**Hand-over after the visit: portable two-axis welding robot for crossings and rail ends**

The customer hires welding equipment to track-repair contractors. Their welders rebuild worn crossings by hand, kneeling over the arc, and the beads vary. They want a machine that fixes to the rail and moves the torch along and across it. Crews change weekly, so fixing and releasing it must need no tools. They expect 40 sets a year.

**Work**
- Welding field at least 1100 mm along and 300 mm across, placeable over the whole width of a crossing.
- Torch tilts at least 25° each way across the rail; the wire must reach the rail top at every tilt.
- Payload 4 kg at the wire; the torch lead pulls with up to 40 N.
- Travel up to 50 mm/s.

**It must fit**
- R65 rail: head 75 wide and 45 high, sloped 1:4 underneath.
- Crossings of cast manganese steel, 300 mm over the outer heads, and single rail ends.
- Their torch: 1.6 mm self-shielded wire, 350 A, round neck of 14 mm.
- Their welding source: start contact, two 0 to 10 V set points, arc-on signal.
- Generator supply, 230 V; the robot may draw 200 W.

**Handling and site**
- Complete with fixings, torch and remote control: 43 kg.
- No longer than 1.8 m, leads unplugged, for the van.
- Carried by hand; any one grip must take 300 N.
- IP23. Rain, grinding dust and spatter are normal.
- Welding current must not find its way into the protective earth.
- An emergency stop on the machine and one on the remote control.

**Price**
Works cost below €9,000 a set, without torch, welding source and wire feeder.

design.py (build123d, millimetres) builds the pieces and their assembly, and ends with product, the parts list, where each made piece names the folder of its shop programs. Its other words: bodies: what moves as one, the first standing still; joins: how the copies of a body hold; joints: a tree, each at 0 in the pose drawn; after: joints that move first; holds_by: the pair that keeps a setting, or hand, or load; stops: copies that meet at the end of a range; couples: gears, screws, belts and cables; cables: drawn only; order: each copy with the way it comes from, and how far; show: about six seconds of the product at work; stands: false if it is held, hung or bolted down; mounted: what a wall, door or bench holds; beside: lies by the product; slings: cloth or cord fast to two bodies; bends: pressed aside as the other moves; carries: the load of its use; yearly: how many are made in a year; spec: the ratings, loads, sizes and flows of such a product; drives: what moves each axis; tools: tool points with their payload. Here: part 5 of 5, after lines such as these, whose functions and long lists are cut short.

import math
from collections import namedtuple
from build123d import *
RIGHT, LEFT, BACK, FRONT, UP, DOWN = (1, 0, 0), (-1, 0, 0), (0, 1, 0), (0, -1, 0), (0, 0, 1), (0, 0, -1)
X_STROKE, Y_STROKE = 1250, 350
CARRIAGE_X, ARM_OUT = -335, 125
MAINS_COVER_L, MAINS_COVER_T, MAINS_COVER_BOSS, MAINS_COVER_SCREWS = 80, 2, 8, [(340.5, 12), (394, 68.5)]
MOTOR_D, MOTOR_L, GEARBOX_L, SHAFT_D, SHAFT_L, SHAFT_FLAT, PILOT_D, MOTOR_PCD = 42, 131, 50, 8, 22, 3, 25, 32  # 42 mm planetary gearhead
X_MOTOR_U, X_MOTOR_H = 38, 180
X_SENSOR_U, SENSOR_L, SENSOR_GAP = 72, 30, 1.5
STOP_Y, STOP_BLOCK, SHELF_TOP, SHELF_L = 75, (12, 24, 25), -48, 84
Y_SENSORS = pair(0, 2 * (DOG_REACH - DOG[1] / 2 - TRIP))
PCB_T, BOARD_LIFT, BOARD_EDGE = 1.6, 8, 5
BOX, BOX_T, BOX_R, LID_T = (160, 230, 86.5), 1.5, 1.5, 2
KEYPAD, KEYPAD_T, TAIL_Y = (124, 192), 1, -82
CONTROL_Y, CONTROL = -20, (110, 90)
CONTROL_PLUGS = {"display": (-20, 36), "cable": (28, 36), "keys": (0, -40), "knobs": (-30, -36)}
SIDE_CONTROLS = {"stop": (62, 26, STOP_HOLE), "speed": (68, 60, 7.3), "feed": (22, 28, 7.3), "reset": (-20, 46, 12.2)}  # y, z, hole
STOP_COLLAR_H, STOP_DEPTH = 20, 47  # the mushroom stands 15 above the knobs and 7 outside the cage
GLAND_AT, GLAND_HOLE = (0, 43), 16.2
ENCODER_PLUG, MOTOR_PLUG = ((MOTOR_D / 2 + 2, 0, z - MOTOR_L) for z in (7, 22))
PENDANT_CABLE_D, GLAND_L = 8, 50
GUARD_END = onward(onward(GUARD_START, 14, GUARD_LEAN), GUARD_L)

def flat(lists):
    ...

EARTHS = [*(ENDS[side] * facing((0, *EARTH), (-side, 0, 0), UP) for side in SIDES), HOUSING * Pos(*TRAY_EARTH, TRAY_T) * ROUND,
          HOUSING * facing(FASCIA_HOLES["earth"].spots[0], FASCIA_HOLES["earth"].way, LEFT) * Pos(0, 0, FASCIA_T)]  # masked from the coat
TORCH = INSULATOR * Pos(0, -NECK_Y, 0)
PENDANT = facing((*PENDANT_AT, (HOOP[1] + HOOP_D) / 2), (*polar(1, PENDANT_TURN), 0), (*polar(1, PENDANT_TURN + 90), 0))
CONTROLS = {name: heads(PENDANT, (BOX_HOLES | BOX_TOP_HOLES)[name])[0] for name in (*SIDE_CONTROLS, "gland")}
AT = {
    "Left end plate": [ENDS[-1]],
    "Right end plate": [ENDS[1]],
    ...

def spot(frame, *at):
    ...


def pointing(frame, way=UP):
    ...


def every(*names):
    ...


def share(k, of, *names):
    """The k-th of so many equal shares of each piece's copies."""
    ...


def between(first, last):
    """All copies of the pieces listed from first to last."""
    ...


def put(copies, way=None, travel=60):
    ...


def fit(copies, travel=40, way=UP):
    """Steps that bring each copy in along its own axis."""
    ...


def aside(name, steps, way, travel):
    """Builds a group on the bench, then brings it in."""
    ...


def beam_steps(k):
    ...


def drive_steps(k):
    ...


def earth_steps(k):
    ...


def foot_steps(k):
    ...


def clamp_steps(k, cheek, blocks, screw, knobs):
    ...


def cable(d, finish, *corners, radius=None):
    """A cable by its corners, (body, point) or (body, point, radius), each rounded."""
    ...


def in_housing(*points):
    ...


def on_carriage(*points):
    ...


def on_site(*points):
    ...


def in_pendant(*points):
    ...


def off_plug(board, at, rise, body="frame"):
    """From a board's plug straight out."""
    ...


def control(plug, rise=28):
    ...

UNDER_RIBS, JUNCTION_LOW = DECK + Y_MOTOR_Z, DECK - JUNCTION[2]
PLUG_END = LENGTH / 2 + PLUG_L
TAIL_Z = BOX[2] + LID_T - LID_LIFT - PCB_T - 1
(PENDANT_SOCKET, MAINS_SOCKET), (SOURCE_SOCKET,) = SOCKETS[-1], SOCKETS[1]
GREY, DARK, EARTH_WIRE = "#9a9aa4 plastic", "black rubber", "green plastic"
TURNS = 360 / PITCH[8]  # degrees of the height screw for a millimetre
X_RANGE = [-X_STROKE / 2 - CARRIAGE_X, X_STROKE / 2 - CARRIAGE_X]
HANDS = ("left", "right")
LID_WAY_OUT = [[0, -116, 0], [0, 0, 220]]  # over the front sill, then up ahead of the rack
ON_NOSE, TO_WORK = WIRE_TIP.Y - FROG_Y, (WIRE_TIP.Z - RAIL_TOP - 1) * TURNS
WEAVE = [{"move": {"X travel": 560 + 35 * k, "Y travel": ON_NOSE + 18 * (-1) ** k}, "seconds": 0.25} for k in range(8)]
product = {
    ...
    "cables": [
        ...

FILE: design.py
        # on the carriage: encoders, motors, then limit switches
        cable(5, DARK, ("carriage", spot(AT["Encoder"][0], *ENCODER_PLUG)), *on_carriage((82, 31, X_MOTOR_H), (82, 140, 119), (82, 258, 119), (58, 258, 119))),
        cable(5, DARK, ("carriage", spot(AT["Encoder"][1], *ENCODER_PLUG)), *on_carriage((126, 250, UNDER_RIBS), (90, 250, 110), (58, 250, 110))),
        cable(4, "orange plastic", ("carriage", spot(AT["Motor"][0], *MOTOR_PLUG)), *on_carriage((75, 46, X_MOTOR_H), (72, 110, 112), (42, 150, 112), (42, 242, 112))),
        cable(4, "orange plastic", ("carriage", spot(AT["Motor"][1], *MOTOR_PLUG)), *on_carriage((111, 253, UNDER_RIBS), (53, 253, UNDER_RIBS), (53, 253, JUNCTION_LOW))),
        *(cable(3, DARK, ("carriage", spot(switch, 0, 0, -SENSOR_L)), ("carriage", spot(switch, 0, 0, -SENSOR_L - drop)), *on_carriage(*way)) for switch, (drop, way) in zip(AT["Limit switch"], [
            (36.5, [(-45, 250, UNDER_RIBS), (31, 255, UNDER_RIBS), (31, 255, JUNCTION_LOW)]),
            (28, [(52, 288, 87), (52, 288, JUNCTION_LOW)]),
            (12.5, [(-80, STOP_Y + Y_SENSORS[0], 47), (-80, 110, UNDER_RIBS), (-80, 215, UNDER_RIBS), (50, 215, UNDER_RIBS), (50, 215, 114), (50, 242, 114)]),
            (12.5, [*((-73, STOP_Y + Y_SENSORS[1], h) for h in (47, 83)), (-73, 222, 83), (34, 222, 83), (34, 222, 114), (34, 242, 114)])])),
        # in the pendant
        cable(4, GREY, *in_pendant((GLAND_AT[0], BOX[1] / 2 - 8, GLAND_AT[1]), (GLAND_AT[0], 80, GLAND_AT[1])), *control("cable")[::-1]),
        cable(3, GREY, *in_pendant((GLAND_AT[0] + 2, BOX[1] / 2 - 8, GLAND_AT[1] - 2), (GLAND_AT[0] + 2, 95, GLAND_AT[1] - 2), (10, *SIDE_CONTROLS["stop"][:2]), (BOX[0] / 2 - STOP_DEPTH, *SIDE_CONTROLS["stop"][:2]))),
        cable(2, GREY, *in_pendant((GLAND_AT[0] + 2, BOX[1] / 2 - 8, GLAND_AT[1] + 2), (GLAND_AT[0] + 2, 98, GLAND_AT[1] + 2), (40, *SIDE_CONTROLS["reset"][:2]), (BOX[0] / 2 - 20, *SIDE_CONTROLS["reset"][:2]))),
        *(cable(3, GREY, *in_pendant((BOX[0] / 2 - 10, *SIDE_CONTROLS[pot][:2]), (48, *SIDE_CONTROLS[pot][:2])), *off_plug("Pendant board", (CONTROL_PLUGS["knobs"][0] + dx, CONTROL_PLUGS["knobs"][1]), rise, "base")[::-1])
          for pot, dx, rise in (("speed", -3, 20), ("feed", 3, 45))),
        cable(1, GREY, *control("display", 16), *(("base", spot(AT["Display"][0], 20, 19, z)) for z in (-18, -PCB_T))),
        cable(0.3, GREY, *in_pendant((0, CONTROL_Y + CONTROL_PLUGS["keys"][1], TAIL_Z), (0, TAIL_Y, TAIL_Z), (0, TAIL_Y, BOX[2] + LID_T)), radius=5),  # the keypad's film tail, in a flat-cable socket
        # outside: pendant, mains, welding source, torch
        cable(PENDANT_CABLE_D, GREY, *(("base", spot(CONTROLS["gland"], 0, 0, z)) for z in (-8, GLAND_L, 175)),
              *on_site((-215, -715, 430), (-15, -730, 220), (-115, -735, 40), (-365, -795, 5), (-470, -655, 5), (-770, -620, 5), (-770, -570, 195), (-770, -130, 195), (-800, 100, 220), (-930, 220, 300)),
              *in_housing((-930, *PENDANT_SOCKET), (-PLUG_END, *PENDANT_SOCKET)), radius=200),
        cable(8, DARK, *in_housing((-PLUG_END, *MAINS_SOCKET), (-960, *MAINS_SOCKET)), *on_site((-1040, 480, 4), (-1040, 760, 4)), radius=120),
        cable(9, GREY, *in_housing((PLUG_END, *SOURCE_SOCKET), (880, *SOURCE_SOCKET)), *on_site((950, 330, 310), (1060, 545, 405), (1130, 720, 345), (1140, 780, 4.5), (1140, 900, 4.5)), radius=160),
        cable(14, GREY, *(("torch", spot(TORCH * GUARD_END, 0, 0, z)) for z in (0, 90)), *on_site((250, -180, 615), (400, 230, 695), (450, 660, 625), (450, 740, 7), (450, 900, 7)), radius=260),
    ],
    # The harness is laid into the open trough before the mains cover, lids and hood close, and the cage is coated before its plug and box go in; neither has a step
    "order": flat([
        put("Left end plate-1"),
        aside("front beam", [*beam_steps(0), put("X rack-1", FRONT), fit(every("X rack screw"))], RIGHT, 60),
        aside("rear beam", beam_steps(1), RIGHT, 60),
        fit(share(0, 2, "Beam screw")), put("Right end plate-1", RIGHT), fit(share(1, 2, "Beam screw")),
        *(aside(f"{hand} saddle", [put(f"Handle saddle-{k + 1}"), fit(share(k, 2, "Saddle nut"))], UP, 100) for k, hand in enumerate(HANDS)), put(every("Saddle shim"), DOWN), fit(every("Saddle screw")),
        *(aside(f"{hand} stop", [put(f"Stop bracket-{k + 1}"), fit(f"X buffer-{k + 1}"), fit(f"X buffer nut-{k + 1}")], DOWN, 60) for k, hand in enumerate(HANDS)), fit(every("Stop bracket screw")),
        *(aside(f"{hand} corner", [put(f"{hand.title()} corner bracket-1"), fit(share(k, 2, "Corner nut"), 15), fit(f"Band cassette-{k + 1}", way=LEFT), fit(share(k, 2, "Cassette screw"))], (RIGHT, LEFT)[k], 60)
          for k, hand in enumerate(HANDS)), fit(every("Corner screw")),
        aside("carriage", [put("Carriage-1"), fit("Motor foot-1"), fit(every("Motor foot screw")), fit(share(0, 2, "Limit switch")), fit(share(0, 2, "Limit switch nut")),
                           put("Junction box-1", DOWN), fit(every("Junction screw"))], DOWN, 100),
        fit(every("X block screw")),
        aside("chain bracket", [put("Chain bracket-1"), fit("Chain end-2"), fit(share(1, 2, "Chain end screw"))], DOWN, 40), fit(every("Chain bracket screw")),
        aside("arm", [put("Arm-1"), put(every("Y rack", "Stop dog"), DOWN), fit(every("Arm screw")), fit("Y rail-1"), fit(every("Y rail screw")), fit(every("Rail cap")), put("Y block-1", BACK, 420), put("Y block-2", BACK, 340)], DOWN, 100),
        fit(every("Y block screw")), aside("X drive", drive_steps(0), FRONT, 180), fit(share(0, 2, "Motor plate screw")),
        *(put([f"{hand.title()} band-1", f"Band end-{k + 1}"], FRONT) for k, hand in enumerate(HANDS)),
        put("Arm wiper-1", FRONT, 200), put("Scraper-1", FRONT, 200), fit(every("Scraper screw")),
        aside("Y drive", drive_steps(1), DOWN, 80), [{"put": share(1, 2, "Motor plate screw"), "path": [[MOTOR_L + 20, 0, 0], [0, 0, -100]]}],
        aside("Y stop", [put("Stop shelf-1"), fit("Buffer block-1"), fit(share(0, 2, "Shelf screw")), fit(every("Y buffer")), fit(share(1, 2, "Limit switch")), fit(share(1, 2, "Limit switch nut")),
                         fit(every("Brush back", "Brush bristles")), fit(every("Brush screw"))], DOWN, 80),
        fit(share(1, 2, "Shelf screw")),
        aside("floor", [put("Electrics plate-1"), fit(every("Electrics nut")), put(every("Board standoff"), DOWN), put(every("Mains filter", "Stop relay", "Power supply", "Driver board", "Interface board", "Earth bar"), UP),
                        fit(every("Lug screw", "Supply screw", "Board screw", "Earth bar screw")),
                        aside("front sill", [put("Sill-1"), fit(share(0, 2, "Sill nut"), 80), fit(every("Sill plug"))], FRONT, 60),
                        aside("rear sill", [put("Sill-2"), fit(share(1, 2, "Sill nut"), 80), fit(every("Grommet"))], BACK, 60), fit(every("Electrics plate screw"), 70)], DOWN, 100),
        fit(every("Sill screw")),
        fit(every("Pendant socket", "Source socket", "Mains inlet", "Hole plug", "Service cover", "Earth screw")), fit(every("Socket nut", "Mains inlet nut"), 25, DOWN), *earth_steps(0), *earth_steps(1), fit(every("Service cover screw")),
        fit(every("Stop button body", "Stop button head"), 60), fit("Stop button nut-1", 60, DOWN),
        aside("tray", [put("Tray-1"), fit("Earth stud-1", way=DOWN), fit(every("Seam nut"), 20), fit("Chain end-1"), fit(share(0, 2, "Chain end screw")),
                       fit(every("Fuse holder", "Mains switch")), fit(every("Fuse holder nut", "Mains switch nut"), way=DOWN), *earth_steps(2)], DOWN, 140),
        fit(every("Tray screw")), [{"put": ["Mains cover-1"], "path": [[MAINS_COVER_L, 0, 0], [0, 50, 85], [0, 0, 200]]}], fit(every("Mains cover screw")),
        [{"put": ["Electrics lid-1"], "path": [[0, 0, 1], [620, 0, 0], [0, 0, 36], *LID_WAY_OUT]},  # it slides along its ledges, under the Y drive
         {"put": ["Electrics lid-2"], "path": [[0, 0, 1], [100, 0, 0], [0, 0, 36], *LID_WAY_OUT]},
         {"put": ["Electrics lid-3"], "path": [[0, 0, 37], [-100, 0, 0], *LID_WAY_OUT]},
         {"put": share(1, 6, "Electrics lid screw"), "path": [[0, 0, 10], [-120, 0, 0], [0, 0, 220]]}],  # the carriage is run aside to drive these two
        fit(share(0, 6, "Electrics lid screw") + every("Electrics lid screw")[4:], 230),
        aside("hood", [put("Cover-1"), fit([*every("Hood stud"), "Earth stud-2"], way=DOWN),
                       aside("fascia", [put("Fascia-1"), fit(every("Fascia stud"), way=DOWN)], pointing(EARTHS[3]), 30), fit(every("Hood nut"), 25), *earth_steps(3),
                       put("Band guide-1", BACK, 30), fit(every("Band guide nut"))], UP, 200),
        fit(every("Fascia screw", "Cover screw", "Seam screw")),
        *(aside(f"{hand} handle", [put(f"Handle bar-{k + 1}"), fit(share(k, 2, "Handle stud")), fit(share(k, 2, "Grip rod")), fit(share(k, 2, "Grip"), 120)], UP, 60) for k, hand in enumerate(HANDS)),
        fit(every("Handle screw")),
        put(every("Foot insulator"), DOWN), *(aside(f"{hand} foot", foot_steps(k), DOWN, 60) for k, hand in enumerate(HANDS)), fit(every("Foot bolt")),
        put(every("Cross bar"), FRONT, 450), fit(every("Bar stop screw", "Bar lock screw", "Bar plug")),
        *(aside(f"{hand} rear clamp", clamp_steps(k, "Rear clamp cheek", share(k, 2, "Clamp cap", "Jaw"), "Rear clamp screw", ["Star knob"]), FRONT, 430) for k, hand in enumerate(HANDS)),
        put("Crossing-1", DOWN, 100),  # the robot is lowered onto the crossing
        *(aside(f"{hand} front clamp", clamp_steps(k, "Front clamp cheek", share(k, 2, "Long cap", "Hook leg"), "Front clamp screw", ["Clamp lever", "Hook screw"]), FRONT, 180) for k, hand in enumerate(HANDS)),
        fit(every("Bar pin"), 50), *(fit(share(k, 2, "Plunger body", "Plunger pin"), 30) for k in range(2)),
        aside("nose", [put("Nose block-1"), fit(every("Tilt pin")), put("Friction lining-1", RIGHT)], FRONT, 60), fit(every("Nose screw")),
        aside("holder", [put("Post clamp-1"),
                         aside("post", [put("Post-1"), fit("Post nut-1"), aside("insulator", [put("Insulator-1"), fit("Post key-1", 50)], DOWN, 60),
                                        put("Draw head-1", FRONT), fit("Draw washer-1"), *(put(disc, BACK) for disc in every("Draw spring")), fit("Draw knob-1", 120)], DOWN, 220),
                         fit(every("Guide screw", "Height lock")), fit("Guide nut-1"), fit("Height screw-1", 150), fit("Height screw nut-1"), fit("Height screw nut-2"), fit("Post sleeve-1", 170), fit("Height screw nut-3"), fit("Height handle-1")], RIGHT, 60),
        aside("tilt cheek", [put("Tilt cheek-1"), put("Friction lining-2", LEFT)], RIGHT, 30), fit("Tilt washer-1"), fit("Tilt lever-1", 80),
        aside("torch", [aside("neck", [put("Torch neck-1"), put("Neck sleeve-1", DOWN, 90)], UP, 60), put("Contact tip-1", DOWN), fit(every("Torch handle", "Torch guard"))], UP, 150),
        aside("pendant", [put("Cage hoop-1"), fit(every("Cage strut"), way=RIGHT), fit(every("Cage strap"), 130), fit("Cage hoop-2"), fit("Cage handle-1", way=RIGHT), fit("Cage plug-1"),
                          aside("pendant case", [put("Pendant box-1"), fit("Pendant top-1", way=BACK), fit("Pendant base-1", way=FRONT)], pointing(PENDANT), 140),
                          fit(every("Pendant pillar"), 120), fit(share(0, 2, "Sealing washer")), fit(share(0, 2, "Pendant screw")),
                          fit(every("Pendant stop body", "Pendant stop head"), 70), fit(every("Reset button", "Gland"), 70),
                          [{"put": ["Pendant stop nut-1"], "path": [pointing(PENDANT, (-STOP_DEPTH, 0, 0)), pointing(PENDANT, (0, 0, 120))]}],
                          fit(every("Reset button nut", "Gland nut", "Trim pot"), way=DOWN), fit(every("Trim pot nut")), fit(every("Trim knob")),
                          aside("pendant lid", [put("Pendant lid-1"), fit(every("Lid standoff", "Pendant gasket"), way=DOWN), fit("Display-1", way=DOWN), fit("Pendant board-1"), fit(every("Lid board screw")), fit(every("Keypad", "Keypad window"))], pointing(PENDANT), 60),
                          fit(share(1, 2, "Sealing washer")), fit(share(1, 2, "Pendant screw"))], UP, 200),
        fit(every("Pendant plug", "Source plug", "Mains coupler")),
    ]),
    "show": [{"move": {"tilt": -20}, "seconds": 0.4}, {"move": {"height screw": 60 * TURNS}, "seconds": 0.5}, {"move": {"height screw": TO_WORK}, "seconds": 0.5}, {"move": {"tilt": 0}, "seconds": 0.4},
             {"move": {"X travel": X_RANGE[0], "Y travel": -ARM_OUT}, "seconds": 0.6}, {"move": {"X travel": X_RANGE[1], "Y travel": Y_STROKE - ARM_OUT}, "seconds": 1.3},
             {"move": {"X travel": 525, "Y travel": ON_NOSE}, "seconds": 0.7}, *WEAVE,
             {"move": {"Y travel": ON_NOSE - 110}, "seconds": 0.4}, {"move": {"X travel": 0}, "seconds": 1.5, "steady": True}, {"move": {"Y travel": 0}, "seconds": 0.4}],
    "stands": False,
    "mounted": ["Crossing-1"],
    "beside": between("Cage hoop", "Gland nut"),
    "spec": {"grams": 43000, "volts": 230, "watts": 200, "ip": 23,
             "loads": [{"on": grip, "newtons": 300, "way": UP} for grip in every("Grip rod")]},
}
